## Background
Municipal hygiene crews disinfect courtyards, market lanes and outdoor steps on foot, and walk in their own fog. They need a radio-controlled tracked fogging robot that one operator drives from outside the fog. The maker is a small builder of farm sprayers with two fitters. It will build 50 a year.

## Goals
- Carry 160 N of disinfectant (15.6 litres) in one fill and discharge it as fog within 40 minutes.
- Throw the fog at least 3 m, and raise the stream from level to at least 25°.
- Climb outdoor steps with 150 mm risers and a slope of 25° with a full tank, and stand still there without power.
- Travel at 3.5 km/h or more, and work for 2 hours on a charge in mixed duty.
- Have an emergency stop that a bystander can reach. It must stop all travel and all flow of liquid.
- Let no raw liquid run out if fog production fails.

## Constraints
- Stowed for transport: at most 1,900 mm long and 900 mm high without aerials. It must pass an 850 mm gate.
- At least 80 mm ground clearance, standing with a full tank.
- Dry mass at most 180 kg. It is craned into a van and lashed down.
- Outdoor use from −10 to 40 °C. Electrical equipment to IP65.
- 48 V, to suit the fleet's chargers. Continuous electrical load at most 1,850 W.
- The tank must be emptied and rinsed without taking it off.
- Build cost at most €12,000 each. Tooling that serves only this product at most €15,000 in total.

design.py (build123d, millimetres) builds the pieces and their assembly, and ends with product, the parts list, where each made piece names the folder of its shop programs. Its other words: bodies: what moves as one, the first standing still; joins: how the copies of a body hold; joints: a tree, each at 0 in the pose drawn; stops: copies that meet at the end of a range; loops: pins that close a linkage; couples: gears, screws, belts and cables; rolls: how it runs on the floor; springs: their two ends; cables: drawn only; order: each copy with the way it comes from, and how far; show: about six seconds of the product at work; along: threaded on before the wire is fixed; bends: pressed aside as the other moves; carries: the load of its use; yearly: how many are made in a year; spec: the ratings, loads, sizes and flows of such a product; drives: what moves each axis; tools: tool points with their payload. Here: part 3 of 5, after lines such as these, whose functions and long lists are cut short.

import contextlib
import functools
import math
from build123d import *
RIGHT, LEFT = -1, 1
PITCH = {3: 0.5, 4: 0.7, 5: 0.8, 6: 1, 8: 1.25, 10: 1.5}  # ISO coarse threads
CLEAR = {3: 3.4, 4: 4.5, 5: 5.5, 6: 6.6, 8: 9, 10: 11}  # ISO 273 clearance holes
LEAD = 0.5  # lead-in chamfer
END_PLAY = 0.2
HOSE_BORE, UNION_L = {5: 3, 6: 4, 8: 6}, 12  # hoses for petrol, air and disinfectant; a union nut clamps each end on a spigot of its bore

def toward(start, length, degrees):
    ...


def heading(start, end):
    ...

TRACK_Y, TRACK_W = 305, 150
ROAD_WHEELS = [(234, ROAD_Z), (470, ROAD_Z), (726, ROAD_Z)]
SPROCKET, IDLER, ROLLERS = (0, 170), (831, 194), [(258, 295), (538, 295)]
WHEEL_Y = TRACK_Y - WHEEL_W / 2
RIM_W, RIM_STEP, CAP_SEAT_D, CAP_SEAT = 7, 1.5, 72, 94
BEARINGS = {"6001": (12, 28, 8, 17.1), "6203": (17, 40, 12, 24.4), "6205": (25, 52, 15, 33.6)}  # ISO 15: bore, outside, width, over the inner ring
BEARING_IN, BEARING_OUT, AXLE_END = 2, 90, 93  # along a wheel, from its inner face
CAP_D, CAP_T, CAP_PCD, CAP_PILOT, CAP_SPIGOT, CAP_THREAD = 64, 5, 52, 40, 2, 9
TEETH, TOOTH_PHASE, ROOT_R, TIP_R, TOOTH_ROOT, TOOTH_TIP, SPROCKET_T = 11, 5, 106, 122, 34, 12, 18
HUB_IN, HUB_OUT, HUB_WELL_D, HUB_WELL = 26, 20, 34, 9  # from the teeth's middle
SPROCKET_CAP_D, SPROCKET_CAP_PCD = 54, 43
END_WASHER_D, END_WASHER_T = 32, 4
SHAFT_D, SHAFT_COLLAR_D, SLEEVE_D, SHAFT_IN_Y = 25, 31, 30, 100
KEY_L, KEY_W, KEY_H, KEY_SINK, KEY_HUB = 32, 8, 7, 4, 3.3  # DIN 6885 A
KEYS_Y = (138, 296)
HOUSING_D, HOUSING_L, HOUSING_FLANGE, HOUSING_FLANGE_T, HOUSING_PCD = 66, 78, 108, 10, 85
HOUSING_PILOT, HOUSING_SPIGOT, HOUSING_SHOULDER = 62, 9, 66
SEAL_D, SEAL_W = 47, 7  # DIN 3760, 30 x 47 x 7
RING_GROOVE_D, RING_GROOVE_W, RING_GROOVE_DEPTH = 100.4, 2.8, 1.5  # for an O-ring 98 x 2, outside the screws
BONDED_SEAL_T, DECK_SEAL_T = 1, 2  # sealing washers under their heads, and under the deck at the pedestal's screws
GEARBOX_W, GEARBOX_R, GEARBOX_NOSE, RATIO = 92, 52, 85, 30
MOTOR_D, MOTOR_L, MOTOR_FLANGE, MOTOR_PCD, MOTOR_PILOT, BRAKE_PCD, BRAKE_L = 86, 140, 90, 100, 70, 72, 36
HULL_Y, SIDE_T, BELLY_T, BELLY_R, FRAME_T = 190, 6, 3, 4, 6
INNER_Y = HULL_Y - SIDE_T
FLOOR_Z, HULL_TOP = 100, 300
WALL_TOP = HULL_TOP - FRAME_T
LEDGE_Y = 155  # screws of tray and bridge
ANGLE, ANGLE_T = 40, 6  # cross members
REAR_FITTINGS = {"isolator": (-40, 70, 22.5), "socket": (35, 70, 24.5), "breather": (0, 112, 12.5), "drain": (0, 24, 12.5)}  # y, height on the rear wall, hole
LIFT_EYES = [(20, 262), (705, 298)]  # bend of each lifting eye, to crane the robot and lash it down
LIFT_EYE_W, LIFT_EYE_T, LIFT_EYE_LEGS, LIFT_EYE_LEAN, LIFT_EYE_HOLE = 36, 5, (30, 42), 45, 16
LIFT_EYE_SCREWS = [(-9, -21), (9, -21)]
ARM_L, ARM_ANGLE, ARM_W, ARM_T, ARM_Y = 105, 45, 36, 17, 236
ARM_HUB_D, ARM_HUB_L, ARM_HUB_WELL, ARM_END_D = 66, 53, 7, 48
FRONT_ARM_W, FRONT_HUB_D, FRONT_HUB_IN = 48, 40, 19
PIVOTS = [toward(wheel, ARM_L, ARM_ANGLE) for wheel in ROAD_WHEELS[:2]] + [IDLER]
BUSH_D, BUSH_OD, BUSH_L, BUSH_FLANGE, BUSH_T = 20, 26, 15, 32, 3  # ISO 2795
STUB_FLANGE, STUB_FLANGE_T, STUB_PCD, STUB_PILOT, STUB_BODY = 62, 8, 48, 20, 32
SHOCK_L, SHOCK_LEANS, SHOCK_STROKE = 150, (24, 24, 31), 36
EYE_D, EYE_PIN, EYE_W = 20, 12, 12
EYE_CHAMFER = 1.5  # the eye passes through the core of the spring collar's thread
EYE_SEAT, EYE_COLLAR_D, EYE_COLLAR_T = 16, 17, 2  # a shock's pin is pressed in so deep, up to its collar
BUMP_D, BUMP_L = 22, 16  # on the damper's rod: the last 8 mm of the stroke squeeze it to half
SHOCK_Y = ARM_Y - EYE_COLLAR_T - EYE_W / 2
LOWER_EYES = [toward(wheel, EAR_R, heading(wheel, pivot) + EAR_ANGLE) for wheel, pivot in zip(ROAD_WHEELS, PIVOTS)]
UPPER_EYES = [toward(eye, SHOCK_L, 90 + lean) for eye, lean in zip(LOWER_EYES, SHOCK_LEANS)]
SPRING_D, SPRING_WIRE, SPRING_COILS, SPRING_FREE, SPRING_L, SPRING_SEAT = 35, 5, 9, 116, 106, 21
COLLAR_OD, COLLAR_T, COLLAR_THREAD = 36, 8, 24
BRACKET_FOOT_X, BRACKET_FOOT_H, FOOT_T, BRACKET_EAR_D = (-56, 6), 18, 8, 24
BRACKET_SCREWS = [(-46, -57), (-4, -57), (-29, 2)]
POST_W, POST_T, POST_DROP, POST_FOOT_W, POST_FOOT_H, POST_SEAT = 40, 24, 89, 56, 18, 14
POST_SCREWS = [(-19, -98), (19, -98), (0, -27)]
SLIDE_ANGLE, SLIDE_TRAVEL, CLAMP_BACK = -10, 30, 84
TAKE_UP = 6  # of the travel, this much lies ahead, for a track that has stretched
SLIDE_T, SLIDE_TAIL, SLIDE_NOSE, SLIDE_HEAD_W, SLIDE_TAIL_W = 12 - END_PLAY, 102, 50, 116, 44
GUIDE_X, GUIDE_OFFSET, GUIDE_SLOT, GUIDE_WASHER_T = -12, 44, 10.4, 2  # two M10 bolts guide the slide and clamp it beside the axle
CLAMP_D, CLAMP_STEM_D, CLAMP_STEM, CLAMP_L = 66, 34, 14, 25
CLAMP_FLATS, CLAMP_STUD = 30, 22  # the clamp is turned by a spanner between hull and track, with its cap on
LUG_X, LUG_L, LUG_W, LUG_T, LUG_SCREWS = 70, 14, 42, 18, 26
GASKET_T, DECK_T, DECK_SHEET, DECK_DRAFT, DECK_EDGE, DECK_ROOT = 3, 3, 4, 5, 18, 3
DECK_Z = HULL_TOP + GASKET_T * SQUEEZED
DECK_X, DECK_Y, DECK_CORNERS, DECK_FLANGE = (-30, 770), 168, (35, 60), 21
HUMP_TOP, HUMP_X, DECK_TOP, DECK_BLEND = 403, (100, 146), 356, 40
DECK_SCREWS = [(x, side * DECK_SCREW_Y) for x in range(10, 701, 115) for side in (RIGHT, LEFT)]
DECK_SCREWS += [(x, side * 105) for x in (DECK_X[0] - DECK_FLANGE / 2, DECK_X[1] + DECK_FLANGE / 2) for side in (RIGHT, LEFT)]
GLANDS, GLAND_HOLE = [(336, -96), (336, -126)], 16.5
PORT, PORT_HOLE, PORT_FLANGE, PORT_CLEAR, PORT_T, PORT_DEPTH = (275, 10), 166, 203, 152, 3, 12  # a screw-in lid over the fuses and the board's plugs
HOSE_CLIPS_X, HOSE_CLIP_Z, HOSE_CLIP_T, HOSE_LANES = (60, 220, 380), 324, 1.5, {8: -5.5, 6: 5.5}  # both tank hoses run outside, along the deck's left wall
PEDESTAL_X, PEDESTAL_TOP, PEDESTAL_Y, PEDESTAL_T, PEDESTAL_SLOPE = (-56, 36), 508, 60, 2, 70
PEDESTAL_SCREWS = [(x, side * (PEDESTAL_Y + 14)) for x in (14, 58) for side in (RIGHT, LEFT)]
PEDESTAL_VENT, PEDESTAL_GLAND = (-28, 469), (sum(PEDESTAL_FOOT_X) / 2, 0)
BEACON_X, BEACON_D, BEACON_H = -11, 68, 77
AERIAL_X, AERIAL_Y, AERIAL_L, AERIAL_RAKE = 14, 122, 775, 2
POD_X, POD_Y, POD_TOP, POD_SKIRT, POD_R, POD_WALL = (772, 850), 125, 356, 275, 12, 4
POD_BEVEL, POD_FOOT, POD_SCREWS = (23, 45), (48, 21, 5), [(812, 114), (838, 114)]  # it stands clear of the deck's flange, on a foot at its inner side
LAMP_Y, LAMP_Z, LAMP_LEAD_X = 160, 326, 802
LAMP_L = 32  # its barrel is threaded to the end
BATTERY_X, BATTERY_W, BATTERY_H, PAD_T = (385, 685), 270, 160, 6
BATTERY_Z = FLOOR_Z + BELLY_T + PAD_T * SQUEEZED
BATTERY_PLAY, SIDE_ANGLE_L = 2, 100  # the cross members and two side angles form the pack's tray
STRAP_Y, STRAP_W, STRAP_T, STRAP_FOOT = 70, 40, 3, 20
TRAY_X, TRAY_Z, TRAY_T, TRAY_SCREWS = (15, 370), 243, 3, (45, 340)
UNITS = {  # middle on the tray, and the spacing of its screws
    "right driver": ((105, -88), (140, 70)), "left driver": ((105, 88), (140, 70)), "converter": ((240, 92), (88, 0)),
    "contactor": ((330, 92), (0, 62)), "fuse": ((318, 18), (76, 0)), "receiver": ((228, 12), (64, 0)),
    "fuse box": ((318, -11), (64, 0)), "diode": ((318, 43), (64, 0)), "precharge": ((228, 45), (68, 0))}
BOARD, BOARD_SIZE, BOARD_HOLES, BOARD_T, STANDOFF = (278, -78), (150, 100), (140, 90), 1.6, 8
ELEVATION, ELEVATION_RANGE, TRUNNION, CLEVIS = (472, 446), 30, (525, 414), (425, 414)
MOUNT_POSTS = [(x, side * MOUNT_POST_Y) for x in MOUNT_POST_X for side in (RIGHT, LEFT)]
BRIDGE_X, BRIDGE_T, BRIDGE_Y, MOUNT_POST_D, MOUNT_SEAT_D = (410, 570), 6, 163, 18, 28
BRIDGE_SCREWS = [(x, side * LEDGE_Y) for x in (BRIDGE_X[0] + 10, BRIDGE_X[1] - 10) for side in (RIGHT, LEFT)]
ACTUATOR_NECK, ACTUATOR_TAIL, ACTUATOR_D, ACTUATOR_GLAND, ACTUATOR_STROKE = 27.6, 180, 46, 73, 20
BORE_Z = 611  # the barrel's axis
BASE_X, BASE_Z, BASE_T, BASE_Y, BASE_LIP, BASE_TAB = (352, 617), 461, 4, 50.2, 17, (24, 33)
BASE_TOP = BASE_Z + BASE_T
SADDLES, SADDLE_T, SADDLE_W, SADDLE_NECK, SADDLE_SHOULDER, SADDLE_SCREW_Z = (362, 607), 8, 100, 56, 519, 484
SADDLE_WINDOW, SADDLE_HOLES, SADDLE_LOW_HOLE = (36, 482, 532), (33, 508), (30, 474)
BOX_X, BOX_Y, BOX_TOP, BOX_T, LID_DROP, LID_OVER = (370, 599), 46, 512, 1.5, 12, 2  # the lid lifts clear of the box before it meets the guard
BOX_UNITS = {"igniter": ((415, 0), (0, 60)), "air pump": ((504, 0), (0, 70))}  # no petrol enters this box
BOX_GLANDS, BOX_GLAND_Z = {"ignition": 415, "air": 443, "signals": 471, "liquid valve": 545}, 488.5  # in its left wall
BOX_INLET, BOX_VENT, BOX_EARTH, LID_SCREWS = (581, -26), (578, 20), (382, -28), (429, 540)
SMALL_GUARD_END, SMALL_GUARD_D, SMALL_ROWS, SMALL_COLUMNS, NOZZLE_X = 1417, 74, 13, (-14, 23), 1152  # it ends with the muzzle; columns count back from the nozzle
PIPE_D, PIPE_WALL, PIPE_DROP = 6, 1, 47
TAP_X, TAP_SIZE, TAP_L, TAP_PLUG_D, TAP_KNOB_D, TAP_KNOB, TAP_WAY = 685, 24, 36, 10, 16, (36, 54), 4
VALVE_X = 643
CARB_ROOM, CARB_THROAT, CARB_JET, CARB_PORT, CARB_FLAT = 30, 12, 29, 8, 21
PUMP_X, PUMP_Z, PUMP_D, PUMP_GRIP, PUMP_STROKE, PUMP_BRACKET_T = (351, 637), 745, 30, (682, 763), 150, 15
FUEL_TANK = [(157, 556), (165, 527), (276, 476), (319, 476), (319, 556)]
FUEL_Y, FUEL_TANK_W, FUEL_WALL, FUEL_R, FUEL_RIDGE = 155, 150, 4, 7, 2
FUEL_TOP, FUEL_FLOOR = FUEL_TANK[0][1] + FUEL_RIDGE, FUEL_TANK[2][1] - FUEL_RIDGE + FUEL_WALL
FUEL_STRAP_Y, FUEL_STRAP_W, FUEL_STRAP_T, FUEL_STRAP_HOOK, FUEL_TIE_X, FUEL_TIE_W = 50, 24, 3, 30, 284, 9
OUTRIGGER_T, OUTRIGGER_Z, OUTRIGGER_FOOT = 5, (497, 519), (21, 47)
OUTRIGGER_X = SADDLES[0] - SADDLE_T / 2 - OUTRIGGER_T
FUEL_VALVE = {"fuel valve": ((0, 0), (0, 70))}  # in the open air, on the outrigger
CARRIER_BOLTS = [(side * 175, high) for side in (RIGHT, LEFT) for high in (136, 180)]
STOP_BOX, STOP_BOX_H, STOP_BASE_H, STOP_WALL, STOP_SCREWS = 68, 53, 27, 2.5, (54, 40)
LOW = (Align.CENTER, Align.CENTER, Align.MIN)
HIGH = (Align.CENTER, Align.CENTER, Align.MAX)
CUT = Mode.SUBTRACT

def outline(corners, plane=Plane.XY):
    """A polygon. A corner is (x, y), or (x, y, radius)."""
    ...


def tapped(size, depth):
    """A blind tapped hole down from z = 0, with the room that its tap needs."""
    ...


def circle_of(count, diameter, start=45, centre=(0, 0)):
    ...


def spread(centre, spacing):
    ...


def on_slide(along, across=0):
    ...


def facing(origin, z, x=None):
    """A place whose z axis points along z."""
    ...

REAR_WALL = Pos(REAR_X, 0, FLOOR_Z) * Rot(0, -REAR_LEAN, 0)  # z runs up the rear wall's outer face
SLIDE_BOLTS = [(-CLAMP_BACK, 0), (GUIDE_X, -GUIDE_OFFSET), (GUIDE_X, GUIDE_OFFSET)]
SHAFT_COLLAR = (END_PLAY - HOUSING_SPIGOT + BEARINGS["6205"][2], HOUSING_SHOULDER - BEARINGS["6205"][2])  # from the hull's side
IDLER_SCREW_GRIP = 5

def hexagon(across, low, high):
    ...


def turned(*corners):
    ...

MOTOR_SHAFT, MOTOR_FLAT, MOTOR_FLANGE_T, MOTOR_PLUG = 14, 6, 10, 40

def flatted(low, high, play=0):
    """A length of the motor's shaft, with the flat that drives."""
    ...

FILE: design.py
def make_motor_rotor():
    with BuildPart() as rotor:
        add(turned((0, -4), (MOTOR_SHAFT, -4), (MOTOR_SHAFT, 20), (48, 20), (48, 110), (MOTOR_SHAFT, 110), (MOTOR_SHAFT, MOTOR_L + 1), (0, MOTOR_L + 1)))
        add(flatted(-30, MOTOR_L + 22))
    return rotor.part


def make_brake_body():
    with BuildPart() as body:
        add(turned((62, 0), (87, 0), (87, BRAKE_L, 1.5), (26, BRAKE_L), (26, 8.2), (62, 8.2)))
        with Locations(*circle_of(3, BRAKE_PCD, 90)):
            Hole(CLEAR[4] / 2)
    return body.part


def make_brake_disc():
    with BuildPart() as disc:
        add(turned((0, 1), (24, 1), (24, 2), (60, 2), (60, 8), (24, 8), (24, 19), (0, 19)))
        add(flatted(0, 20, 0.02), mode=CUT)
    return disc.part


DAMPER_MOUTH, DAMPER_ROD = SPRING_SEAT + SHOCK_STROKE + BUMP_L / 2, 8


def with_eye(stem, at):
    face = EYE_W / 2 - END_PLAY
    with BuildPart() as end:
        add(stem)
        with Locations(facing((0, 0, at), (1, 0, 0))):
            add(turned((0, -face), (EYE_D, -face, EYE_CHAMFER), (EYE_D, face, EYE_CHAMFER), (0, face)))
            Hole((EYE_PIN + 0.03) / 2)
    return end.part


def make_damper_body():
    cap, floor = DAMPER_MOUTH + 5, DAMPER_MOUTH + 5 + 8 + SHOCK_STROKE
    return with_eye(turned((DAMPER_ROD + 0.05, DAMPER_MOUTH), (COLLAR_THREAD, DAMPER_MOUTH, LEAD), (COLLAR_THREAD, SHOCK_L - 13, 1), (11, SHOCK_L - 13), (11, SHOCK_L), (0, SHOCK_L),
                           (0, floor), (18, floor), (18, cap), (DAMPER_ROD + 0.05, cap)), SHOCK_L)


def make_damper_rod():
    cap = DAMPER_MOUTH + 5
    return with_eye(turned((0, 0), (11, 0), (11, SPRING_SEAT - 7), (SPRING_D, SPRING_SEAT - 2), (SPRING_D, SPRING_SEAT), (DAMPER_ROD, SPRING_SEAT), (DAMPER_ROD, cap), (17.95, cap), (17.95, cap + 8), (0, cap + 8)), 0)


def make_bump_stop():
    return turned((DAMPER_ROD, SPRING_SEAT), (BUMP_D, SPRING_SEAT), (BUMP_D, SPRING_SEAT + BUMP_L, 3), (DAMPER_ROD, SPRING_SEAT + BUMP_L))


ROD_D, ROD_GUIDE = 18, 58  # the actuator's rod, and its guide behind the trunnions
ROD_EYE = TRUNNION[0] - CLEVIS[0]


def make_actuator_case():
    with BuildPart() as case:
        add(turned((0, -ROD_GUIDE), (28, -ROD_GUIDE, 1), (28, -14), (38, -14, 1), (38, 36), (ACTUATOR_D, 42), (ACTUATOR_D, ACTUATOR_TAIL, 3), (0, ACTUATOR_TAIL)))
        Box(2 * ACTUATOR_NECK, 24, 24)
        with Locations(facing((-ACTUATOR_D / 2 + 3, 0, ACTUATOR_GLAND), (-1, 0, 0))):
            add(turned((0, 0), (18, 0), (18, 8), (13, 8), (13, 14, 1.5), (0, 14)))
        add(turned((0, -ROD_GUIDE), (ROD_D + 0.05, -ROD_GUIDE), (ROD_D + 0.05, -46), (22, -46), (22, -36 + ACTUATOR_STROKE), (0, -36 + ACTUATOR_STROKE)), mode=CUT)
        with Locations(*[facing((side * ACTUATOR_NECK, 0, 0), (side, 0, 0)) for side in (RIGHT, LEFT)]):
            add(tapped(8, 15), mode=CUT)
    return case.part


def make_actuator_rod():
    with BuildPart() as rod:
        add(turned((0, -ROD_EYE - 10), (ROD_D, -ROD_EYE - 10, 3), (ROD_D, -44), (21.95, -44), (21.95, -36), (0, -36)))
        with Locations(facing((0, 0, -ROD_EYE), (1, 0, 0))):
            Hole(10.05 / 2)
    return rod.part


# ---------------------------------------------------------------- bought: electrics

UNIT_FOOT = 2
UNIT_SIZES = {"right driver": (124, 82, 38), "converter": (70, 60, 32), "contactor": (46, 46, 52), "fuse": (58, 26, 26), "receiver": (46, 34, 18),
              "fuse box": (50, 22, 24), "diode": (50, 18, 20), "precharge": (54, 22, 20), "air pump": (54, 27, 28), "igniter": (44, 44, 18), "fuel valve": (22, 26, 46)}
SOCKET_H, BATTERY_PLUG = 8, (16, 70, 30, 190)


def union(hose):
    """A spigot that fits the hose's bore, inside the nut that clamps the hose on it."""
    with BuildPart() as fitting:
        Cylinder(hose / 2 + 1, UNION_L, align=LOW)
        add(hexagon(hose + 4, 2, UNION_L))
        add(turned((HOSE_BORE[hose], 4), (hose, 4), (hose, UNION_L), (HOSE_BORE[hose], UNION_L)), mode=CUT)
        Hole((HOSE_BORE[hose] - 1) / 2)
    return fitting.part


def unit(name, sockets=(), fins=0, nipples=()):
    """A boxed unit on its foot plate, with keyed sockets on top and hose unions at the rear."""
    (long, wide, high), (_, spacing) = UNIT_SIZES[name], {**UNITS, **BOX_UNITS, **FUEL_VALVE}[name]
    with BuildPart() as case:
        with BuildSketch():
            RectangleRounded(spacing[0] + 12, spacing[1] + 12, 3)
            with Locations(*spread((0, 0), spacing)):
                Circle(CLEAR[4] / 2, mode=CUT)
        extrude(amount=UNIT_FOOT)
        with BuildSketch():
            RectangleRounded(long, wide, 3)
        extrude(amount=high)
        if fins:
            with Locations((0, -wide / 4, high)), GridLocations(long / (fins + 1), 0, fins, 1):
                Box(3, wide / 2, 10, align=HIGH, mode=CUT)
        for x, y in sockets:
            with Locations((x, y, high)):
                Box(12, 12, SOCKET_H, align=LOW)
        for y, z, hose in nipples:
            with Locations(facing((-long / 2, y, z), (-1, 0, 0))):
                add(union(hose))
    return case.part


SOCKETS = {"right driver": [(-40, 28), (-20, 28), (0, 28), (40, 28)], "converter": [(-22, 16), (22, 16)], "contactor": [(-14, -14), (14, -14), (0, 14)], "fuse": [(-18, 0), (18, 0)],
           "receiver": [(-14, -8), (-14, 8), (14, 0)], "fuse box": [(-17, 0), (0, 0), (17, 0)], "diode": [(-17, 0), (0, 0), (17, 0)],
           "precharge": [(-19.5, 0), (-6.5, 0), (6.5, 0), (19.5, 0)], "air pump": [(18, 0)], "igniter": [(0, 14), (12, -14), (-13, 0)], "fuel valve": [(0, 0)]}
FUEL_NIPPLES, AIR_NIPPLE = [(-6, 12, 5), (6, 12, 5)], (0, BOX_GLAND_Z - BASE_TOP - BOX_T, 6)


def make_battery():
    deep, wide, high, z = BATTERY_PLUG
    with BuildPart() as pack:
        Box(BATTERY_X[1] - BATTERY_X[0], BATTERY_W, BATTERY_H, align=LOW)
        fillet(pack.edges(), 4)
        with Locations(((BATTERY_X[0] - BATTERY_X[1]) / 2, 0, z - BATTERY_Z)):
            Box(2 * deep, wide, high)
    return pack.part


def make_isolator():
    with BuildPart() as switch:
        Box(46, 46, 36, align=HIGH)
        fillet(switch.edges().filter_by(Axis.Z), 6)
        add(turned((11.96, 0), (22, 0), (22, 20, 1), (11.96, 20)))
        with Locations((-12, 0, -36), (12, 0, -36)):
            Cylinder(8 / 2, 12, align=HIGH)
    return switch.part


def make_isolator_key():
    with BuildPart() as key:
        Cylinder(12 / 2, 24, align=LOW)
        with BuildSketch(Plane.XY.offset(22)):
            SlotOverall(48, 14)
        extrude(amount=16)
    return key.part


def make_gland():
    with BuildPart() as gland:
        add(turned((0, -8), (16, -8, 0.7), (16, 0), (17, 0), (17, 16), (18, 16), (18, 23, 3), (0, 23)))
        add(hexagon(19, 0, 5.5))
        add(hexagon(19, 6.5, 15))
        Hole(10 / 2)
    return gland.part


def grommet(hole, bore, wall):
    return turned((bore, 2), (hole + 5, 2, 0.8), (hole + 5, 0), (hole, 0), (hole, -wall), (hole + 1.4, -wall), (hole - 1, -wall - 4), (bore, -wall - 4))


def make_vent():  # M12
    return turned((6, -11), (12, -11, 0.7), (12, 0), (17, 0), (17, 7, 1.5), (0, 7), (0, 4), (6, 4))


PORT_THREAD = PORT_CLEAR + 6


def make_port_ring():
    return turned((PORT_CLEAR, -PORT_DEPTH), (PORT_HOLE - 0.5, -PORT_DEPTH, 1), (PORT_HOLE - 0.5, 0), (PORT_FLANGE, 0), (PORT_FLANGE, PORT_T, 2), (PORT_THREAD, PORT_T),
                  (PORT_THREAD, 3 - PORT_DEPTH), (PORT_CLEAR, 3 - PORT_DEPTH))


def make_port_lid():
    with BuildPart() as lid:
        add(turned((0, 3 - PORT_DEPTH), (PORT_THREAD, 3 - PORT_DEPTH), (PORT_THREAD, PORT_T), (0, PORT_T)))
        with BuildSketch(Plane.XY.offset(PORT_T)):  # two wells for the fingers
            Circle(PORT_CLEAR / 2 - 4)
            Rectangle(12, PORT_CLEAR, mode=CUT)
        extrude(amount=3 - PORT_DEPTH, mode=CUT)
    return lid.part


def make_hose_clip():
    with BuildPart() as clip:
        Box(20, 26, HOSE_CLIP_T, align=LOW)
        with BuildSketch(Plane.YZ):
            for hose, across in HOSE_LANES.items():
                with Locations((across, HOSE_CLIP_T + hose / 2 + 0.5)):
                    Circle(hose / 2 + 1.2)
                    Circle(hose / 2, mode=CUT)
                    Rectangle(0.75 * hose, hose, align=(Align.CENTER, Align.MIN), mode=CUT)
        extrude(amount=5, both=True)
    return clip.part


EARTH_T, EARTH_L = 1.2, 16


def make_earth_terminal():
    with BuildPart() as terminal:
        with BuildSketch():
            Circle(7.5 / 2)
            Rectangle(EARTH_L / 2 + 1, 4, align=(Align.MIN, Align.CENTER))
            Circle(4.3 / 2, mode=CUT)
        extrude(amount=EARTH_T)
        with Locations(facing((EARTH_L / 2, 0, 2.1), (1, 0, 0))):
            Cylinder(4.2 / 2, EARTH_L / 2, align=LOW)
    return terminal.part


def stop_shell(high):
    """One half of the stop button's box, open at the top."""
    with BuildPart() as shell:
        with BuildSketch():
            RectangleRounded(STOP_BOX, STOP_BOX, 5)
        extrude(amount=high)
        with BuildSketch(Plane.XY.offset(STOP_WALL)):
            RectangleRounded(STOP_BOX - 2 * STOP_WALL, STOP_BOX - 2 * STOP_WALL, 2.5)
        extrude(amount=high, mode=CUT)
    return shell.part


def make_stop_box():
    with BuildPart() as box:
        add(stop_shell(STOP_BASE_H))
        with GridLocations(*STOP_SCREWS, 2, 2):
            Hole(CLEAR[4] / 2)
        with Locations(facing((STOP_BOX / 2, 0, STOP_BASE_H / 2), (1, 0, 0))):  # its gland
            add(hexagon(17, 0, 14))
            Cylinder(4.2 / 2, 28, mode=CUT)
    return box.part


def make_stop_lid():
    with BuildPart() as lid:
        add(stop_shell(STOP_BOX_H - STOP_BASE_H))
        fillet(lid.edges().group_by(Axis.Z)[0], 2)
        Hole(22.3 / 2)
    return lid.part


def make_stop_body():
    return turned((0, -13), (22, -13), (22, 0), (29.5, 0), (29.5, 11, 1.2), (18.3, 11), (18.3, -1), (0, -1))


def make_stop_head():
    with BuildPart() as head:
        add(turned((0, 5), (18.2, 5), (18.2, 20), (40, 20, 1.5), (40, 39), (0, 39)))
        fillet(head.edges().group_by(Axis.Z)[-1], 9)
    return head.part


def make_stop_contacts():
    with BuildPart() as contacts:
        with Locations((0, 0, -13)):
            Box(29.5, 29.5, 6, align=HIGH)
            Box(20, 38, 34, align=HIGH)
    return contacts.part


def make_beacon_base():
    return turned((7, -10), (12, -10, 0.7), (12, 0), (BEACON_D - 6, 0), (BEACON_D - 6, 12), (0, 12), (0, 2), (7, 2))


def make_beacon_dome():
    with BuildPart() as dome:
        add(turned((0, 12), (BEACON_D - 6, 12), (BEACON_D - 6, 4), (BEACON_D, 4), (BEACON_D, 18), (BEACON_D - 3, 20), (BEACON_D - 7, BEACON_H), (0, BEACON_H)))
        fillet(dome.edges().group_by(Axis.Z)[-1], 25)
    return dome.part


def aerial(coils):
    """A whip with loading coils, each given as (start, end) along it."""
    whip = [corner for low, high in coils for corner in ((4, low), (10, low, 2), (10, high, 2), (4, high))]
    with BuildPart() as piece:
        add(turned((0, -11), (12, -11, 0.7), (12, 0), (32, 0), (32, 12, 4), (0, 12)))
        with Locations(Rot(0, -AERIAL_RAKE, 0)):
            add(turned((0, 6), (14, 6), (14, 40, 2), (9, 40), (9, 62, 2), (4, 62), *whip, (2.5, AERIAL_L - 8), (6, AERIAL_L - 8, 1), (6, AERIAL_L, 2), (0, AERIAL_L)))
    return piece.part


def make_lamp():
    with BuildPart() as lamp:
        add(turned((0, -LAMP_L), (22, -LAMP_L, 1), (22, 0), (29, 0), (29, 9), (0, 9)))
        fillet(lamp.edges().group_by(Axis.Z)[-1], 5)
    return lamp.part


def make_fogger_plug():
    with BuildPart() as plug:
        add(turned((0, -12), (16, -12, 0.7), (16, 0), (19, 0), (19, 20, 3), (0, 20)))
        with Locations(facing((0, 0, 13), (1, 0, 0))):
            Cylinder(12 / 2, 20, align=LOW)
    return plug.part


# ---------------------------------------------------------------- bought: the fogger's fittings

def filler_neck(neck, high, hole, flange, wall):
    with BuildPart() as spout:
        add(turned((hole - 5, -wall), (hole - 0.1, -wall, LEAD), (hole - 0.1, 0), (flange, 0), (flange, 2.5, LEAD), (neck, 2.5), (neck, high, LEAD), (hole - 5, high)))
    return spout.part


def tank_cap(neck, outside, high):
    with BuildPart() as lid:
        add(turned((neck, 3 - high), (outside, 3 - high), (outside, 3, 1.5), (0, 3), (0, 0), (neck, 0)))
        with PolarLocations(outside / 2 + 0.5, 18):
            Cylinder(1.5, 4 * high, mode=CUT)
    return lid.part


ELBOW_IN, ELBOW_OUT, ELBOW_L = 18, 9, 20


def tank_plug(wall, high):  # its barb catches behind the wall
    return turned((0, -11), (7, -11), (11.2, -wall), (10, -wall), (10, 0), (14, 0), (14, 2), (10, 2), (10, high, 1), (0, high))


def tank_elbow(wall, hose):
    bore = HOSE_BORE[hose]
    with BuildPart() as elbow:
        add(tank_plug(wall, ELBOW_OUT + 6))
        add(turned((0, -ELBOW_IN), (bore, -ELBOW_IN), (bore + 0.8, 3 - ELBOW_IN), (bore, 3 - ELBOW_IN), (bore, 0), (0, 0)))  # barbed tail for a dip hose
        with Locations(facing((0, 0, ELBOW_OUT), (1, 0, 0))):
            Cylinder(hose / 2 + 0.5, ELBOW_L - UNION_L, align=LOW)
            with Locations((0, 0, ELBOW_L - UNION_L)):
                add(union(hose))
            Cylinder((bore - 1) / 2, ELBOW_L, align=LOW, mode=CUT)
        with Locations((0, 0, ELBOW_OUT + 3)):
            Cylinder((bore - 0.8) / 2, 2 * ELBOW_IN, align=HIGH, mode=CUT)
    return elbow.part


def make_fuel_vent():
    with BuildPart() as vent:
        add(tank_plug(FUEL_WALL, 14))
        with Locations(facing((0, 0, 9), (1, 0, 0))):
            Hole(2 / 2)
        with Locations((0, 0, 11)):
            Cylinder(3 / 2, 30, align=HIGH, mode=CUT)
    return vent.part


PICK_UP_H, PICK_UP_Z = 22, FUEL_FLOOR + 0.15  # it lies on the floor, whose moulded wall runs a little thick


def make_fuel_pick_up():
    return turned((0, 0), (14, 0, 1), (14, PICK_UP_H - 6, 2), (3.5, PICK_UP_H - 6), (3.5, PICK_UP_H), (2, PICK_UP_H), (2, 4), (0, 4))

def make_fuel_tank_tie():  # round the tank and under both straps
    side, strap, floor, top = FUEL_TANK_W / 2, FUEL_STRAP_Y + FUEL_STRAP_W / 2, FUEL_TANK[2][1], FUEL_TANK[0][1]
    flank = [(strap, floor - FUEL_STRAP_T, 1), (side, floor, FUEL_R), (side, top, FUEL_R), (FUEL_STRAP_Y - FUEL_STRAP_W / 2, FUEL_TOP, 1)]
    loop = outline(flank + [(-y, z, r) for y, z, r in flank[::-1]], Plane.YZ.offset(FUEL_TIE_X))
    with BuildPart() as tie:
        extrude(offset(loop, 1.5, mode=Mode.PRIVATE), FUEL_TIE_W / 2, both=True)
        extrude(loop, FUEL_TIE_W, both=True, mode=CUT)
    return tie.part


def make_spark_plug():
    with BuildPart() as plug:
        add(turned((0, -11), (2, -11), (2, -8.6), (10, -8.6, LEAD), (10, 0), (15, 0), (15, 8), (9, 8), (9, 38), (4, 38), (4, 45), (0, 45)))
        add(hexagon(14, 8, 15))
    return plug.part


def make_plug_cap():
    with BuildPart() as boot:
        add(turned((0, 22), (18, 22, 1), (18, 54, 3), (0, 54)))
        with Locations(facing((0, 0, 50), (1, 0, 0))):
            Cylinder(7, 24, align=LOW)
        add(turned((0, 22), (8.7, 22), (8.7, 38), (4, 38), (4, 45), (0, 45)), mode=CUT)
    return boot.part


JET_BODY, JET_L, JET_AIR = 12, 26, 19
JET_FOOT, CHECK_STUD, CHECK_L = 30, 5, 11  # the petrol's check valve screws into the jet's foot


def make_fuel_jet():  # starting air leaves by a ring round the petrol's bore, sucks the petrol up and tears it to a spray
    with BuildPart() as jet:
        add(turned((0, 0.5 - CARB_FLAT), (3.2, 0.5 - CARB_FLAT), (3.2, -12), (6, -12, 0.6), (6, 0), (8, 0), (8, JET_FOOT), (0, JET_FOOT)))
        add(hexagon(9, 0, 4))
        with Locations((0, 0, JET_L)):
            Box(JET_BODY, JET_BODY, 2 * (JET_L - JET_AIR), align=HIGH)
        for way in ((1, 0, 0), (0, 1, 0)):  # air pump and hand pump
            with Locations(facing((0, 0, JET_AIR), way) * Pos(0, 0, JET_BODY / 2)):
                add(union(6))
                Cylinder(3 / 2, JET_BODY / 2 - 2, align=HIGH, mode=CUT)
        add(turned((1.8, 0.5 - CARB_FLAT), (2.2, 0.5 - CARB_FLAT), (2.2, JET_AIR - 3), (6, JET_AIR - 3), (6, JET_AIR + 3), (1.8, JET_AIR + 3)), mode=CUT)
        Hole(1.2 / 2)
        with Locations((0, 0, JET_FOOT)):
            Hole(5 / 2, CHECK_STUD + 1)
    return jet.part


def make_fuel_check_valve():  # it stands upright: each suction lifts its ball, and each firing seats it
    with BuildPart() as valve:
        add(turned((0, -CHECK_STUD), (5, -CHECK_STUD, LEAD), (5, 0), (0, 0)))
        add(hexagon(9, 0, CHECK_L))
        Hole((HOSE_BORE[5] - 1) / 2)
        with Locations((0, 0, CHECK_L)):
            add(union(5))
    return valve.part


NIPPLE_OUT, NIPPLE_L, SWITCH_D, SWITCH_L = 11, 5 + UNION_L, 15, 24


def make_pressure_nipple():
    with BuildPart() as nipple:
        add(turned((0, -5), (5, -5, LEAD), (5, 0), (8, 0), (8, NIPPLE_OUT), (0, NIPPLE_OUT)))
        with Locations((0, 0, NIPPLE_OUT)):
            Box(10, 10, 10)
            with Locations(facing((NIPPLE_L - UNION_L, 0, 0), (1, 0, 0))):
                add(union(6))
                Cylinder(3 / 2, 7, align=HIGH, mode=CUT)
            Cylinder(2 / 2, 20, align=HIGH, mode=CUT)
    return nipple.part


def make_flame_switch():  # closed only while the engine's pulses reach it
    with BuildPart() as switch:
        add(turned((1, -5), (5, -5, LEAD), (5, 0), (8, 0), (8, 7), (SWITCH_D, 7, 1), (SWITCH_D, SWITCH_L, 1), (0, SWITCH_L), (0, 8), (1, 8)))
        add(hexagon(9, 0, 6))
    return switch.part


VALVE_INLET_Z, VALVE_BODY, VALVE_COIL_Z = 523, 22, (484, 514)
LINE_Z = BORE_Z - PIPE_DROP


def make_liquid_valve():
    face, outlet = SADDLES[1] + SADDLE_T / 2, TAP_X - TAP_L / 2
    with BuildPart() as valve:
        with Locations((VALVE_X, 0, VALVE_COIL_Z[0])):
            Cylinder(28 / 2, VALVE_COIL_Z[1] - VALVE_COIL_Z[0], align=LOW)
            Box(VALVE_BODY, VALVE_BODY, LINE_Z + 10 - VALVE_COIL_Z[0], align=LOW)
        with Locations(facing((VALVE_X, 0, LINE_Z), (1, 0, 0))):
            add(turned((0, 0), (14, 0), (14, outlet - VALVE_X), (8, outlet - VALVE_X), (8, outlet - VALVE_X + 8, 0.7), (0, outlet - VALVE_X + 8)))
            Cylinder(TAP_WAY / 2, 40, align=LOW, mode=CUT)
        with Locations(facing((VALVE_X, VALVE_BODY / 2, VALVE_INLET_Z), (0, 1, 0))):
            add(union(8))
            Cylinder(TAP_WAY / 2, VALVE_BODY / 2, align=HIGH, mode=CUT)
        with Locations((VALVE_X, 0, VALVE_INLET_Z - 3)):
            Cylinder(5 / 2, LINE_Z - VALVE_INLET_Z + 6, align=LOW, mode=CUT)
        with Locations(facing((face, 0, SADDLE_HOLES[1]), (1, 0, 0))):
            Box(2 * SADDLE_HOLES[0] + 14, 14, 6, align=LOW)
            Box(16, 10, VALVE_X - face, align=LOW)
            with GridLocations(2 * SADDLE_HOLES[0], 0, 2, 1):
                Cylinder(CLEAR[5] / 2, 6, align=LOW, mode=CUT)
    return valve.part


PUMP_L, PUMP_CAP = PUMP_X[1] - PUMP_X[0], 16
PISTON = PUMP_L - PUMP_CAP - PUMP_STROKE - 10  # where the piston rests, pushed in


def make_pump_barrel():
    cap = PUMP_L - PUMP_CAP
    with BuildPart() as barrel:
        add(turned((2.5, 0), (PUMP_D, 0, 1.5), (PUMP_D, cap - 0.6), (PUMP_D - 1.2, cap), (PUMP_D, cap + 0.6), (PUMP_D, PUMP_L, 1.5), (6.1, PUMP_L), (6.1, cap), (PUMP_D - 3, cap),
                   (PUMP_D - 3, PISTON), (2.5, PISTON)))
        add(union(6), rotation=(180, 0, 0))
    return barrel.part


def make_pump_handle():
    start, end = PUMP_GRIP[0] - PUMP_X[0], PUMP_GRIP[1] - PUMP_X[0]
    return turned((0, PISTON), (PUMP_D - 3.1, PISTON), (PUMP_D - 3.1, PISTON + 10), (6, PISTON + 10), (6, start), (15, start), (21, start + 22), (21, end, 3), (0, end))


def make_pipe_tie():
    with BuildPart() as tie:
        for grow, mode in ((0.3, Mode.ADD), (0, CUT)):
            radius, pipe = SMALL_GUARD_D / 2 + grow, PIPE_D / 2 + grow
            slope = math.degrees(math.asin((radius - pipe) / PIPE_DROP))
            with BuildSketch() as loop:
                Circle(radius)
                with Locations((0, -PIPE_DROP)):
                    Circle(pipe)
                flank = [toward((0, 0), radius, -slope), toward((0, -PIPE_DROP), pipe, -slope)]
                Polygon(*flank[::-1], *[(-x, y) for x, y in flank], align=None)
            extrude(loop.sketch, 4.6, mode=mode)
    return tie.part


# ---------------------------------------------------------------- assembly: where each copy goes, in the order of work

UP, DOWN, AHEAD, BACK = (0, 0, 1), (0, 0, -1), (1, 0, 0), (-1, 0, 0)
SIDES = {"right": RIGHT, "left": LEFT}
PLACES, BODIES, JOINS, ORDER = {}, {"hull": []}, [], []
JOINTS, LOOPS, COUPLES, SPRINGS, DRIVES, STOPS, BENDS = [], [], [], [], [], [], []
BENCH = [ORDER]  # the lists of steps that are being worked on


def place(name, at, body="hull"):
    PLACES.setdefault(name, []).append(at)
    BODIES.setdefault(body, []).append(f"{name}-{len(PLACES[name])}")
    return BODIES[body][-1]


def axis_of(at, sign=1, length=1):
    return [round(sign * length * c, 5) + 0 for c in at.z_axis.direction]


def put(*copies, way=None, travel=0, **how):
    BENCH[-1].append({"put": list(copies), **({"from": list(way), "travel": travel} if way else {}), **how})


def fit(name, at, travel=0, body="hull", way=None, **joins):
    """Fits one copy. It comes from the way its own z points, unless a way is given; a keyword names a join and what is joined."""
    copy = place(name, at, body)
    put(copy, way=travel and (way or axis_of(at, math.copysign(1, travel))), travel=abs(travel))
    JOINS.extend([copy, other, kind] for kind, others in joins.items() for other in ([others] if isinstance(others, str) else others))
    return copy


def fit_all(name, places, travel, body="hull"):
    copies = {}
    for at in places:
        copies.setdefault(tuple(axis_of(at)), []).append(place(name, at, body))
    for way, alike in copies.items():
        put(*alike, way=way, travel=travel)
    return sum(copies.values(), [])


def screws(name, places, body="hull"):
    return fit_all(name, places, int(name.partition(",")[0].rpartition("x")[2]) + 2, body)


def clinch(size, places, sheet, body="hull"):
    JOINS.extend([copy, sheet, "press"] for copy in fit_all(f"Clinch nut M{size}", places, 5, body))


def on_face(frame, spots, z):
    return [frame * Pos(x, y, z) for x, y in spots]


@contextlib.contextmanager
def on_the_bench(name, way=None, travel=0, **how):
    """What is fitted inside is built aside, and then goes in as one."""
    BENCH.append([])
    yield
    steps = BENCH.pop()
    BENCH[-1].append({"group": name, "steps": steps})
    put("@" + name, way=way, travel=travel, **how)


def joint(name, kind, on, at, axis, moves=None, **more):
    JOINTS.append({"name": name, "type": kind, "on": on, "moves": moves or name, "at": list(at), "axis": list(axis), **more})


def outboard(side, spot, y, turn=0):
    """A place on one side of the hull: its z points outward, and its x is turned up from forward."""
    x, z = toward((0, 0), 1, turn)
    return facing((spot[0], side * y, spot[1]), (0, side, 0), (x, 0, z))


def on_barrel(x, y=0, z=BORE_Z):
    return facing((x, y, z), AHEAD)


def on_rear_wall(y, high, inside=False):
    return REAR_WALL * (facing((BELLY_T, y, high), AHEAD) if inside else facing((0, y, high), BACK))


HERE, FLIP = Location(), Rot(180, 0, 0)
UPRIGHT = functools.partial(facing, z=(0, -1, 0))  # for a piece that is drawn in side view


def weld_hull():
    belly = fit("Belly", HERE)
    for side in (RIGHT, LEFT):  # fillet-welded across both ends, so that no bead faces the pack
        fit("Side angle", Pos(sum(BATTERY_X) / 2, side * (BATTERY_W / 2 + BATTERY_PLAY), FLOOR_Z + BELLY_T) * Rot(0, 0, 90 * side), 20, weld=belly)
    plates = [fit("Side plate", UPRIGHT((0, y, 0)), 30, way=(0, side, 0), weld=belly) for side, y in ((RIGHT, -INNER_Y), (LEFT, HULL_Y))]
    for x, turn in ((BATTERY_X[0] - BATTERY_PLAY, 180), (BATTERY_X[1] + BATTERY_PLAY, 0)):
        fit("Cross member", Pos(x, 0, FLOOR_Z + BELLY_T + ANGLE) * Rot(0, 0, turn) * FLIP, -200, weld=[belly, *plates])
    for side, plate in zip((RIGHT, LEFT), plates):
        for bolt in SLIDE_BOLTS:
            fit("Weld nut", outboard(side, on_slide(*bolt), INNER_Y) * FLIP, 10, weld=plate)
    clinch(6, [on_rear_wall(*bolt, inside=True) for bolt in CARRIER_BOLTS], belly)
    fit("Top frame", Pos(0, 0, WALL_TOP), 20, weld=[belly, *plates])


def fit_panel_part(name, at, panel, nut_name, travel, body="hull"):
    copy = fit(name, at, travel, body)
    fit(nut_name, at * Pos(0, 0, -panel) * FLIP, travel, body)
    return copy


def fit_rear_wall():
    isolator = on_rear_wall(*REAR_FITTINGS["isolator"][:2]) * Pos(0, 0, -BELLY_T)
    put(place("Isolator", isolator), path=[axis_of(isolator, -1, 75), [0, 0, 200]])
    fit("Lock nut M22", isolator * Pos(0, 0, BELLY_T), 25)
    fit("Isolator key", isolator, 30, press="Isolator-1")
    for name, fitting, nut_name in (("Charging socket", "socket", "Lock nut M24"), ("Breather", "breather", "Lock nut M12"), ("Hull drain", "drain", "Lock nut M12")):
        at = on_rear_wall(*REAR_FITTINGS[fitting][:2])
        fit(name, at, 32)
        put(place(nut_name, at * Pos(0, 0, -BELLY_T) * FLIP), path=[axis_of(at, -1, 75), [0, 0, 200]])


def fit_cap(name, at, body, circle=CAP_PCD):
    fit(name, at, 10, body)
    screws("Button screw M4x12, thread lock", on_face(at, circle_of(4, circle), CAP_T), body)


def fit_drive(hand, side):
    drive, rotor, out = f"{hand} drive", f"{hand} motor", (0, side, 0)
    case, shaft_at = outboard(side, SPROCKET, INNER_Y - GEARBOX_W), outboard(side, SPROCKET, HULL_Y, TOOTH_PHASE)
    motor = on_barrel(SPROCKET[0] + GEARBOX_NOSE, side * (INNER_Y - GEARBOX_W / 2), SPROCKET[1])
    with on_the_bench(f"{hand} gearmotor", path=[[0, -side * 88, 0], [70, 0, 0], [0, 0, 220]]):
        output, pinion = place("Gearbox output", shaft_at * Pos(0, 0, -SIDE_T - GEARBOX_W), drive), place("Gearbox input", motor, rotor)
        put(place("Gearbox case", case), output, pinion)
        parts = [place("Motor stator", motor), place("Motor rotor", motor, rotor)]
        put(*parts, way=AHEAD, travel=35)
        screws("Socket screw M6x20, thread lock", on_face(motor, circle_of(4, MOTOR_PCD), MOTOR_FLANGE_T))
        put(place("Brake body", motor * Pos(0, 0, MOTOR_L)), place("Brake disc", motor * Pos(0, 0, MOTOR_L), rotor), way=AHEAD, travel=30)
        screws("Socket screw M4x45, thread lock", on_face(motor, circle_of(3, BRAKE_PCD, 90), MOTOR_L + BRAKE_L))
    width, housing_at = BEARINGS["6205"][2], outboard(side, SPROCKET, HULL_Y)
    keys = [shaft_at * facing((SHAFT_D / 2 - KEY_SINK, 0, y - HULL_Y), (1, 0, 0), (0, 0, 1)) for y in KEYS_Y]
    with on_the_bench(f"{hand} drive axle", out, 100):
        shaft, races = fit("Drive shaft", shaft_at, body=drive), []
        for z, way in ((SHAFT_COLLAR[0] - width, -1), (SHAFT_COLLAR[1], 1)):
            inner, outer = place("Bearing 6205 inner ring", shaft_at * Pos(0, 0, z), drive), place("Bearing 6205 outer ring", shaft_at * Pos(0, 0, z))
            put(inner, outer, way=axis_of(shaft_at, way), travel=105)
            JOINS.append([inner, shaft, "press"])
            races.append(outer)
        housing = fit("Bearing housing", housing_at, 140, press=races)
        fit("Seal sleeve", shaft_at * Pos(0, 0, HOUSING_SHOULDER), 70, drive)
        fit("Shaft seal", housing_at * Pos(0, 0, HOUSING_L - SEAL_W - 1), 70, press=housing)
        fit("Housing O-ring", housing_at * Pos(0, 0, RING_GROOVE_DEPTH / 2), -100)
        for key in keys:
            fit("Key", key, 10, drive, press=shaft)
    fit_all("Bonded seal", on_face(housing_at, circle_of(4, HOUSING_PCD), HOUSING_FLANGE_T), 10)
    screws("Socket screw M8x30, thread lock", on_face(housing_at, circle_of(4, HOUSING_PCD), HOUSING_FLANGE_T + BONDED_SEAL_T))
    hub = outboard(side, SPROCKET, TRACK_Y, TOOTH_PHASE)
    sprocket = fit("Sprocket", hub, 50, drive)
    fit("End washer", hub * Pos(0, 0, HUB_OUT - HUB_WELL), 15, drive)
    screws("Button screw M8x25, thread lock", [hub * Pos(0, 0, HUB_OUT - HUB_WELL + END_WASHER_T)], drive)
    fit_cap("Sprocket cap", hub * Pos(0, 0, HUB_OUT), drive, SPROCKET_CAP_PCD)
    joint(drive, "hinge", "hull", hub.position, (0, 1, 0))
    joint(rotor, "hinge", "hull", motor.position, AHEAD)
    COUPLES.append({"follows": rotor, "drive": drive, "ratio": side * RATIO, "between": [pinion, output], "unit": True})
    DRIVES.append({"joint": drive, "by": parts, "rated": 64, "peak": 130, "speed": 600, "brake": True})
    return sprocket


def fit_wheel(name, body, side, centre, carrier, bearing="6203", **how):
    at, (bore, _, width, _) = outboard(side, centre, WHEEL_Y), BEARINGS[bearing]
    with on_the_bench(body, (0, side, 0), 100, **how):
        copy = fit(name, at, body=body)
        for z, way in ((BEARING_IN, -1), (BEARING_OUT - width, 1)):
            outer = place(f"Bearing {bearing} outer ring", at * Pos(0, 0, z), body)
            put(place(f"Bearing {bearing} inner ring", at * Pos(0, 0, z), carrier), outer, way=axis_of(at, way), travel=30)
            JOINS.append([outer, copy, "press"])
    fit(f"Circlip {bore}", at * Pos(0, 0, BEARING_OUT + 0.1), 15, carrier)
    fit_cap("Hub cap", at * Pos(0, 0, CAP_SEAT), body)
    joint(body, "hinge", carrier, (centre[0], side * TRACK_Y, centre[1]), (0, 1, 0))
    return copy, body


def arm_swing(k):
    """How far an arm swings up before its shock is shut."""
    a, b = math.dist(PIVOTS[k], LOWER_EYES[k]), math.dist(PIVOTS[k], UPPER_EYES[k])
    open_, shut = [math.degrees(math.acos((a * a + b * b - c * c) / (2 * a * b))) for c in (SHOCK_L, SHOCK_L - SHOCK_STROKE)]
    return math.floor(10 * (open_ - shut)) / 10


def fit_suspension(hand, side, k, carrier):
    front, out, name = k == 2, (0, side, 0), f"{hand} {('rear', 'middle', 'front')[k]}"
    arm, damper, rod = f"{name} arm", f"{name} damper", f"{name} damper rod"
    bracket = outboard(side, UPPER_EYES[k], HULL_Y)
    upper_pin = outboard(side, UPPER_EYES[k], SHOCK_Y - EYE_W / 2 - EYE_COLLAR_T)
    lower_pin, clip = outboard(side, LOWER_EYES[k], ARM_Y) * FLIP, Pos(0, 0, EYE_COLLAR_T + EYE_W)
    with on_the_bench(f"{name} bracket", out, 20):
        fit("Shock pin", upper_pin, 20, press=fit(f"{hand.capitalize()} spring bracket", bracket))
    screws("Socket screw M6x16, thread lock", on_face(bracket, [(x, -side * z) for x, z in BRACKET_SCREWS], FOOT_T))
    at = outboard(side, PIVOTS[k], ARM_Y, heading(PIVOTS[k], ROAD_WHEELS[k]))
    inner, outer = (-FRONT_HUB_IN, ARM_T - BUSH_T) if front else (0, ARM_HUB_L - ARM_HUB_WELL)
    along = toward((0, 0), 1, 90 + SHOCK_LEANS[k])
    shock = facing((LOWER_EYES[k][0], side * SHOCK_Y, LOWER_EYES[k][1]), (along[0], 0, along[1]), (0, 1, 0))
    with on_the_bench(arm, out, 130):
        copy = fit("Front arm" if front else "Swing arm", at, body=arm)
        fit("Wheel axle", outboard(side, ROAD_WHEELS[k], ARM_Y), -120, arm, press=copy)
        fit("Shock pin", lower_pin, 20, arm, press=copy)
        for bush in (at * Pos(0, 0, inner) * FLIP, at * Pos(0, 0, outer)):
            fit("Pivot bush", bush, 25, arm, press=copy)
        with on_the_bench(f"{name} shock", (0, -side, 0), 40):
            body, bump = place("Damper body", shock, damper), place("Bump stop", shock, rod)
            put(body, place("Damper rod", shock, rod), bump)
            spring = fit("Spring", shock * Pos(0, 0, SPRING_SEAT), 145)
            fit("Spring collar", shock * Pos(0, 0, SPRING_SEAT + SPRING_L) * Rot(0, 0, 90 - 90 * side), 35, damper)
            fit("Collar screw", shock * facing((side * COLLAR_OD / 2, 0, SPRING_SEAT + SPRING_L + COLLAR_T / 2), (side, 0, 0)), 8, damper)
        fit("Circlip 12", lower_pin * clip, 10, arm)
    fit("Circlip 20", at * Pos(0, 0, outer + BUSH_T + END_PLAY / 2), 110 if front else 12, carrier)
    fit("Circlip 12", upper_pin * clip, 10)
    if not front:
        fit_cap("Hub cap", at * Pos(0, 0, ARM_HUB_L) * Rot(0, 0, 45), arm)
    top = (shock * Pos(0, 0, SHOCK_L)).position
    joint(arm, "hinge", carrier, at.position, (0, 1, 0), range=[0, arm_swing(k)])
    joint(damper, "hinge", "hull", top, (0, 1, 0))
    joint(rod, "slide", damper, top, axis_of(shock), range=[0, SHOCK_STROKE])
    LOOPS.append({"between": [rod, arm], "at": list(shock.position), "axis": [0, 1, 0]})
    SPRINGS.append({"copy": spring, "from": [rod, list((shock * Pos(0, 0, SPRING_SEAT)).position)], "to": [damper, list((shock * Pos(0, 0, SPRING_SEAT + SPRING_L)).position)]})
    BENDS.append([bump, body])
    return arm


def fit_tensioner(hand, side):
    slide, screw, at = f"{hand} idler slide", f"{hand} tension screw", outboard(side, IDLER, HULL_Y, SLIDE_ANGLE)
    plate = fit("Idler slide", at, 20, slide)
    guides = spread((GUIDE_X, 0), (0, 2 * GUIDE_OFFSET))
    fit_all("Guide washer", on_face(at, guides, SLIDE_T), 10)
    fit_all("Guide screw", on_face(at, guides, SLIDE_T + GUIDE_WASHER_T), 32)
    fit("Idler axle", at * Pos(0, 0, SLIDE_T), 15, slide)
    screws("Socket screw M6x16, thread lock", on_face(at, circle_of(4, STUB_PCD), SLIDE_T + IDLER_SCREW_GRIP), slide)
    fit("Tension lug", at * Pos(LUG_X, 0, 0), 20)
    screws("Socket screw M6x25, thread lock", on_face(at, spread((LUG_X, 0), (0, LUG_SCREWS)), LUG_T))
    head = at * facing((LUG_X + LUG_L / 2, 0, SLIDE_T / 2), AHEAD)
    keeper = fit("Tension nut", head * Pos(0, 0, -LUG_L - END_PLAY) * FLIP, 20, screw, (0, side, 0))
    bolt = fit("Tension screw", head, 65, screw, glue=keeper)  # the nut, fixed with thread locker, keeps the screw in the lug
    clamp_at = at * Pos(-CLAMP_BACK, 0, SLIDE_T)
    with on_the_bench(f"{hand} idler clamp", (0, side, 0), 30):
        clamp = fit("Idler clamp", clamp_at)
        fit("Clamp stud", clamp_at * Pos(0, 0, CLAMP_STUD), -30, glue=clamp)
        fit_cap("Hub cap", clamp_at * Pos(0, 0, CLAMP_L), "hull")
    joint(screw, "hinge", "hull", head.position, axis_of(head), range=[360 * travel / PITCH[8] for travel in (-TAKE_UP, SLIDE_TRAVEL - TAKE_UP)])
    joint(slide, "slide", "hull", at.position, axis_of(head), range=[TAKE_UP - SLIDE_TRAVEL, TAKE_UP], holds_by=[clamp, plate])
    COUPLES.append({"follows": slide, "drive": screw, "ratio": -PITCH[8] / 360, "between": [plate, bolt]})
    return slide


TRACK_LIFTS = {"idler": (58, 13), "front wheel": (32, -66), "roller": (30, 90)}  # how far, and which way, the track is held off a wheel that goes in past its horns


def fit_running_gear(hand, side):
    sprocket, out = fit_drive(hand, side), (0, side, 0)
    for k, roller in enumerate(ROLLERS):
        post = outboard(side, roller, HULL_Y, 90 + 90 * side)
        with on_the_bench(f"{hand} roller post {k + 1}", out, 20):
            fit("Roller axle", post * Pos(0, 0, POST_T), 30, press=fit("Roller post", post))
        screws("Socket screw M6x16, thread lock", on_face(post, POST_SCREWS, FOOT_T))
    for k, pivot in enumerate(PIVOTS[:2]):
        stub = outboard(side, pivot, HULL_Y)
        with on_the_bench(f"{hand} stub {k + 1}", out, 15):
            fit("Pivot stub", stub)
            fit("Stub O-ring", stub * Pos(0, 0, RING_GROOVE_DEPTH / 2), -10)
        screws("Socket screw M6x16, thread lock", on_face(stub, circle_of(4, STUB_PCD), STUB_FLANGE_T))
    for spot in LIFT_EYES:
        eye = outboard(side, spot, HULL_Y, 90 + 90 * side)
        fit("Lifting eye", eye, 10)
        screws("Socket screw M6x16, thread lock", on_face(eye, LIFT_EYE_SCREWS, LIFT_EYE_T))
    slide = fit_tensioner(hand, side)
    arms = [fit_suspension(hand, side, k, carrier) for k, carrier in enumerate(("hull", "hull", slide))]
    wheels = [fit_wheel("Road wheel", f"{hand} {which} wheel", side, centre, arm) for which, centre, arm in zip(("rear", "middle"), ROAD_WHEELS, arms)]
    # The endless track goes on while idler, front wheel and rollers are off, and has slack enough then for its horns to pass the sprocket and two wheels.
    # The others follow with the slide drawn back. Last, the screw tensions it, and a spanner between hull and track tightens the clamp and both guide screws.
    track = place("Track", UPRIGHT((0, side * TRACK_Y, 0)))
    put(track, in_place="wound")
    lifted = {name: {track: [x, 0, z]} for name, lift in TRACK_LIFTS.items() for x, z in [toward((0, 0), *lift)]}
    wheels.append(fit_wheel("Idler", f"{hand} idler", side, IDLER, slide, aside=lifted["idler"]))
    wheels.append(fit_wheel("Front road wheel", f"{hand} front wheel", side, ROAD_WHEELS[2], arms[2], aside=lifted["front wheel"]))
    wheels += [fit_wheel("Carrier roller", f"{hand} roller {k + 1}", side, roller, "hull", "6001", aside=lifted["roller"]) for k, roller in enumerate(ROLLERS)]
    COUPLES.extend({"follows": body, "drive": f"{hand} drive", "between": [copy, sprocket], "belt": track} for copy, body in wheels)


UNIT_NAMES = {"right driver": "Motor driver", "left driver": "Motor driver", "converter": "Converter", "contactor": "Contactor", "fuse": "Fuse holder", "precharge": "Precharge unit",
              "fuse box": "Fuse box", "diode": "Charging diode", "receiver": "Radio receiver", "air pump": "Starting air pump", "igniter": "Igniter", "fuel valve": "Fuel valve"}


def unit_place(name):
    if name in FUEL_VALVE:
        return facing((OUTRIGGER_X + OUTRIGGER_T, FUEL_Y, SADDLE_HOLES[1]), AHEAD, DOWN)
    if name in BOX_UNITS:
        return Pos(*BOX_UNITS[name][0], BASE_TOP + BOX_T)
    return Pos(*UNITS[name][0], TRAY_Z) * Rot(0, 0, 180 * (name == "left driver"))


def fit_units(units, body):
    for name, (_, spacing) in units.items():
        fit(UNIT_NAMES[name], unit_place(name), 70, body)
        screws("Button screw M4x8, thread lock", on_face(unit_place(name), spread((0, 0), spacing), UNIT_FOOT), body)


def fit_electrics():
    middle, ledge = sum(BATTERY_X) / 2, FLOOR_Z + BELLY_T + ANGLE
    for side in (RIGHT, LEFT):
        fit("Battery pad", Pos(middle, side * STRAP_Y, FLOOR_Z + BELLY_T), 210, glue="Belly-1")
    fit("Battery", Pos(middle, 0, BATTERY_Z), 210)
    for side in (RIGHT, LEFT):
        fit("Battery strap", Pos(middle, side * STRAP_Y, ledge), 170)
        screws("Button screw M6x12, thread lock", on_face(HERE, [(BATTERY_X[0] - BATTERY_PLAY - STRAP_FOOT, side * STRAP_Y), (BATTERY_X[1] + BATTERY_PLAY + STRAP_FOOT, side * STRAP_Y)], ledge + STRAP_T))
    with on_the_bench("electronics", UP, 80):
        tray = fit("Electronics tray", HERE)
        for size, spots in ((4, [spot for unit in UNITS.values() for spot in spread(*unit)]), (3, spread(BOARD, BOARD_HOLES))):
            clinch(size, [at * FLIP for at in on_face(HERE, spots, TRAY_Z - TRAY_T)], tray)
        fit_units(UNITS, "hull")
        fit_all("Standoff", on_face(HERE, spread(BOARD, BOARD_HOLES), TRAY_Z), 10)
        fit("Control board", Pos(*BOARD, TRAY_Z + STANDOFF), 70)
        screws("Button screw M3x6, thread lock", on_face(HERE, spread(BOARD, BOARD_HOLES), TRAY_Z + STANDOFF + BOARD_T))
    screws("Button screw M5x10, thread lock", on_face(HERE, [(x, side * LEDGE_Y) for x in TRAY_SCREWS for side in (RIGHT, LEFT)], HULL_TOP + TRAY_T))


CLIP_IN = (HOSE_CLIP_Z - DECK_Z - DECK_T) * math.tan(math.radians(DECK_DRAFT))
CLIP_LEAN = facing((0, 0, 0), (0, *toward((0, 0), 1, DECK_DRAFT)), BACK)
CLIP_PLACES = [Pos(DECK_X[0] + CLIP_IN, 0, HOSE_CLIP_Z) * Rot(0, 0, 90) * CLIP_LEAN] + [Pos(x, DECK_Y - CLIP_IN, HOSE_CLIP_Z) * CLIP_LEAN for x in HOSE_CLIPS_X]


def fit_deck():
    with on_the_bench("bridge", UP, 20):
        fit("Bridge plate", Pos(0, 0, HULL_TOP))
        fit_all("Mount post", on_face(HERE, MOUNT_POSTS, HULL_TOP + BRIDGE_T), 10)
        screws("Button screw M8x20, thread lock", [at * FLIP for at in on_face(HERE, MOUNT_POSTS, HULL_TOP)])
    screws("Button screw M6x12, thread lock", on_face(HERE, BRIDGE_SCREWS, HULL_TOP + BRIDGE_T))
    fit("Deck gasket", Pos(0, 0, HULL_TOP), 70)
    with on_the_bench("deck", UP, 70):
        deck = fit("Deck", HERE)
        for spot in GLANDS:
            fit_panel_part("Cable gland", Pos(*spot, DECK_TOP), DECK_T, "Lock nut M16", 12)
        fit_panel_part("Twin cable gland", Pos(*PEDESTAL_GLAND, HUMP_TOP), DECK_T, "Lock nut M16", 12)
        fit("Service port", Pos(*PORT, DECK_TOP), 15, glue=deck)
        fit("Service lid", Pos(*PORT, DECK_TOP), 15)
        for at in CLIP_PLACES:
            fit("Hose clip", at, 10, glue=deck)
        with on_the_bench("pedestal", UP, 20):
            fit("Pedestal", HERE)
            beacon = Pos(BEACON_X, 0, PEDESTAL_TOP)
            fit_panel_part("Beacon base", beacon, PEDESTAL_T, "Lock nut M12", 14)
            fit("Beacon dome", beacon, 14)
        screws("Button screw M5x16", on_face(HERE, PEDESTAL_SCREWS, HUMP_TOP + PEDESTAL_T))
        for name, z in (("Sealing washer", HUMP_TOP - DECK_T), ("Lock nut M5", HUMP_TOP - DECK_T - DECK_SEAL_T)):
            fit_all(name, [at * FLIP for at in on_face(HERE, PEDESTAL_SCREWS, z)], 14)
        for name, side in (("Control aerial", RIGHT), ("Telemetry aerial", LEFT)):
            fit_panel_part(name, Pos(AERIAL_X, side * AERIAL_Y, HUMP_TOP), DECK_T, "Lock nut M12", 14)
    fit_all("Deck screw", on_face(HERE, DECK_SCREWS, HULL_TOP), 14)  # locked by a dry patch: liquid would crack the ASA
    for hand, side in SIDES.items():
        fit("Lamp grommet", Pos(LAMP_LEAD_X, side * LAMP_Y, HULL_TOP), 14, snap="Top frame-1")
        with on_the_bench(f"{hand} lamp", UP, 60):
            fit(f"{hand.capitalize()} lamp pod", HERE)
            fit_panel_part("Head lamp", facing((POD_X[1], side * LAMP_Y, LAMP_Z), AHEAD), POD_WALL, "Lock nut M22", 33)
        screws("Button screw M5x12, thread lock", on_face(HERE, [(x, side * y) for x, y in POD_SCREWS], HULL_TOP + POD_FOOT[2]))


ACTUATOR = on_barrel(TRUNNION[0], 0, TRUNNION[1])
PLUG_PLACE = facing((*BOX_INLET, BASE_Z), DOWN, (-1, -1, 0))
EARTH_PLACE = Pos(*BOX_EARTH, BASE_TOP + BOX_T) * Rot(0, 0, 90)
LID_SCREW_PLACES = [outboard(side, (x, BOX_TOP - LID_DROP / 2), BOX_Y + BOX_T) for x in LID_SCREWS for side in (RIGHT, LEFT)]
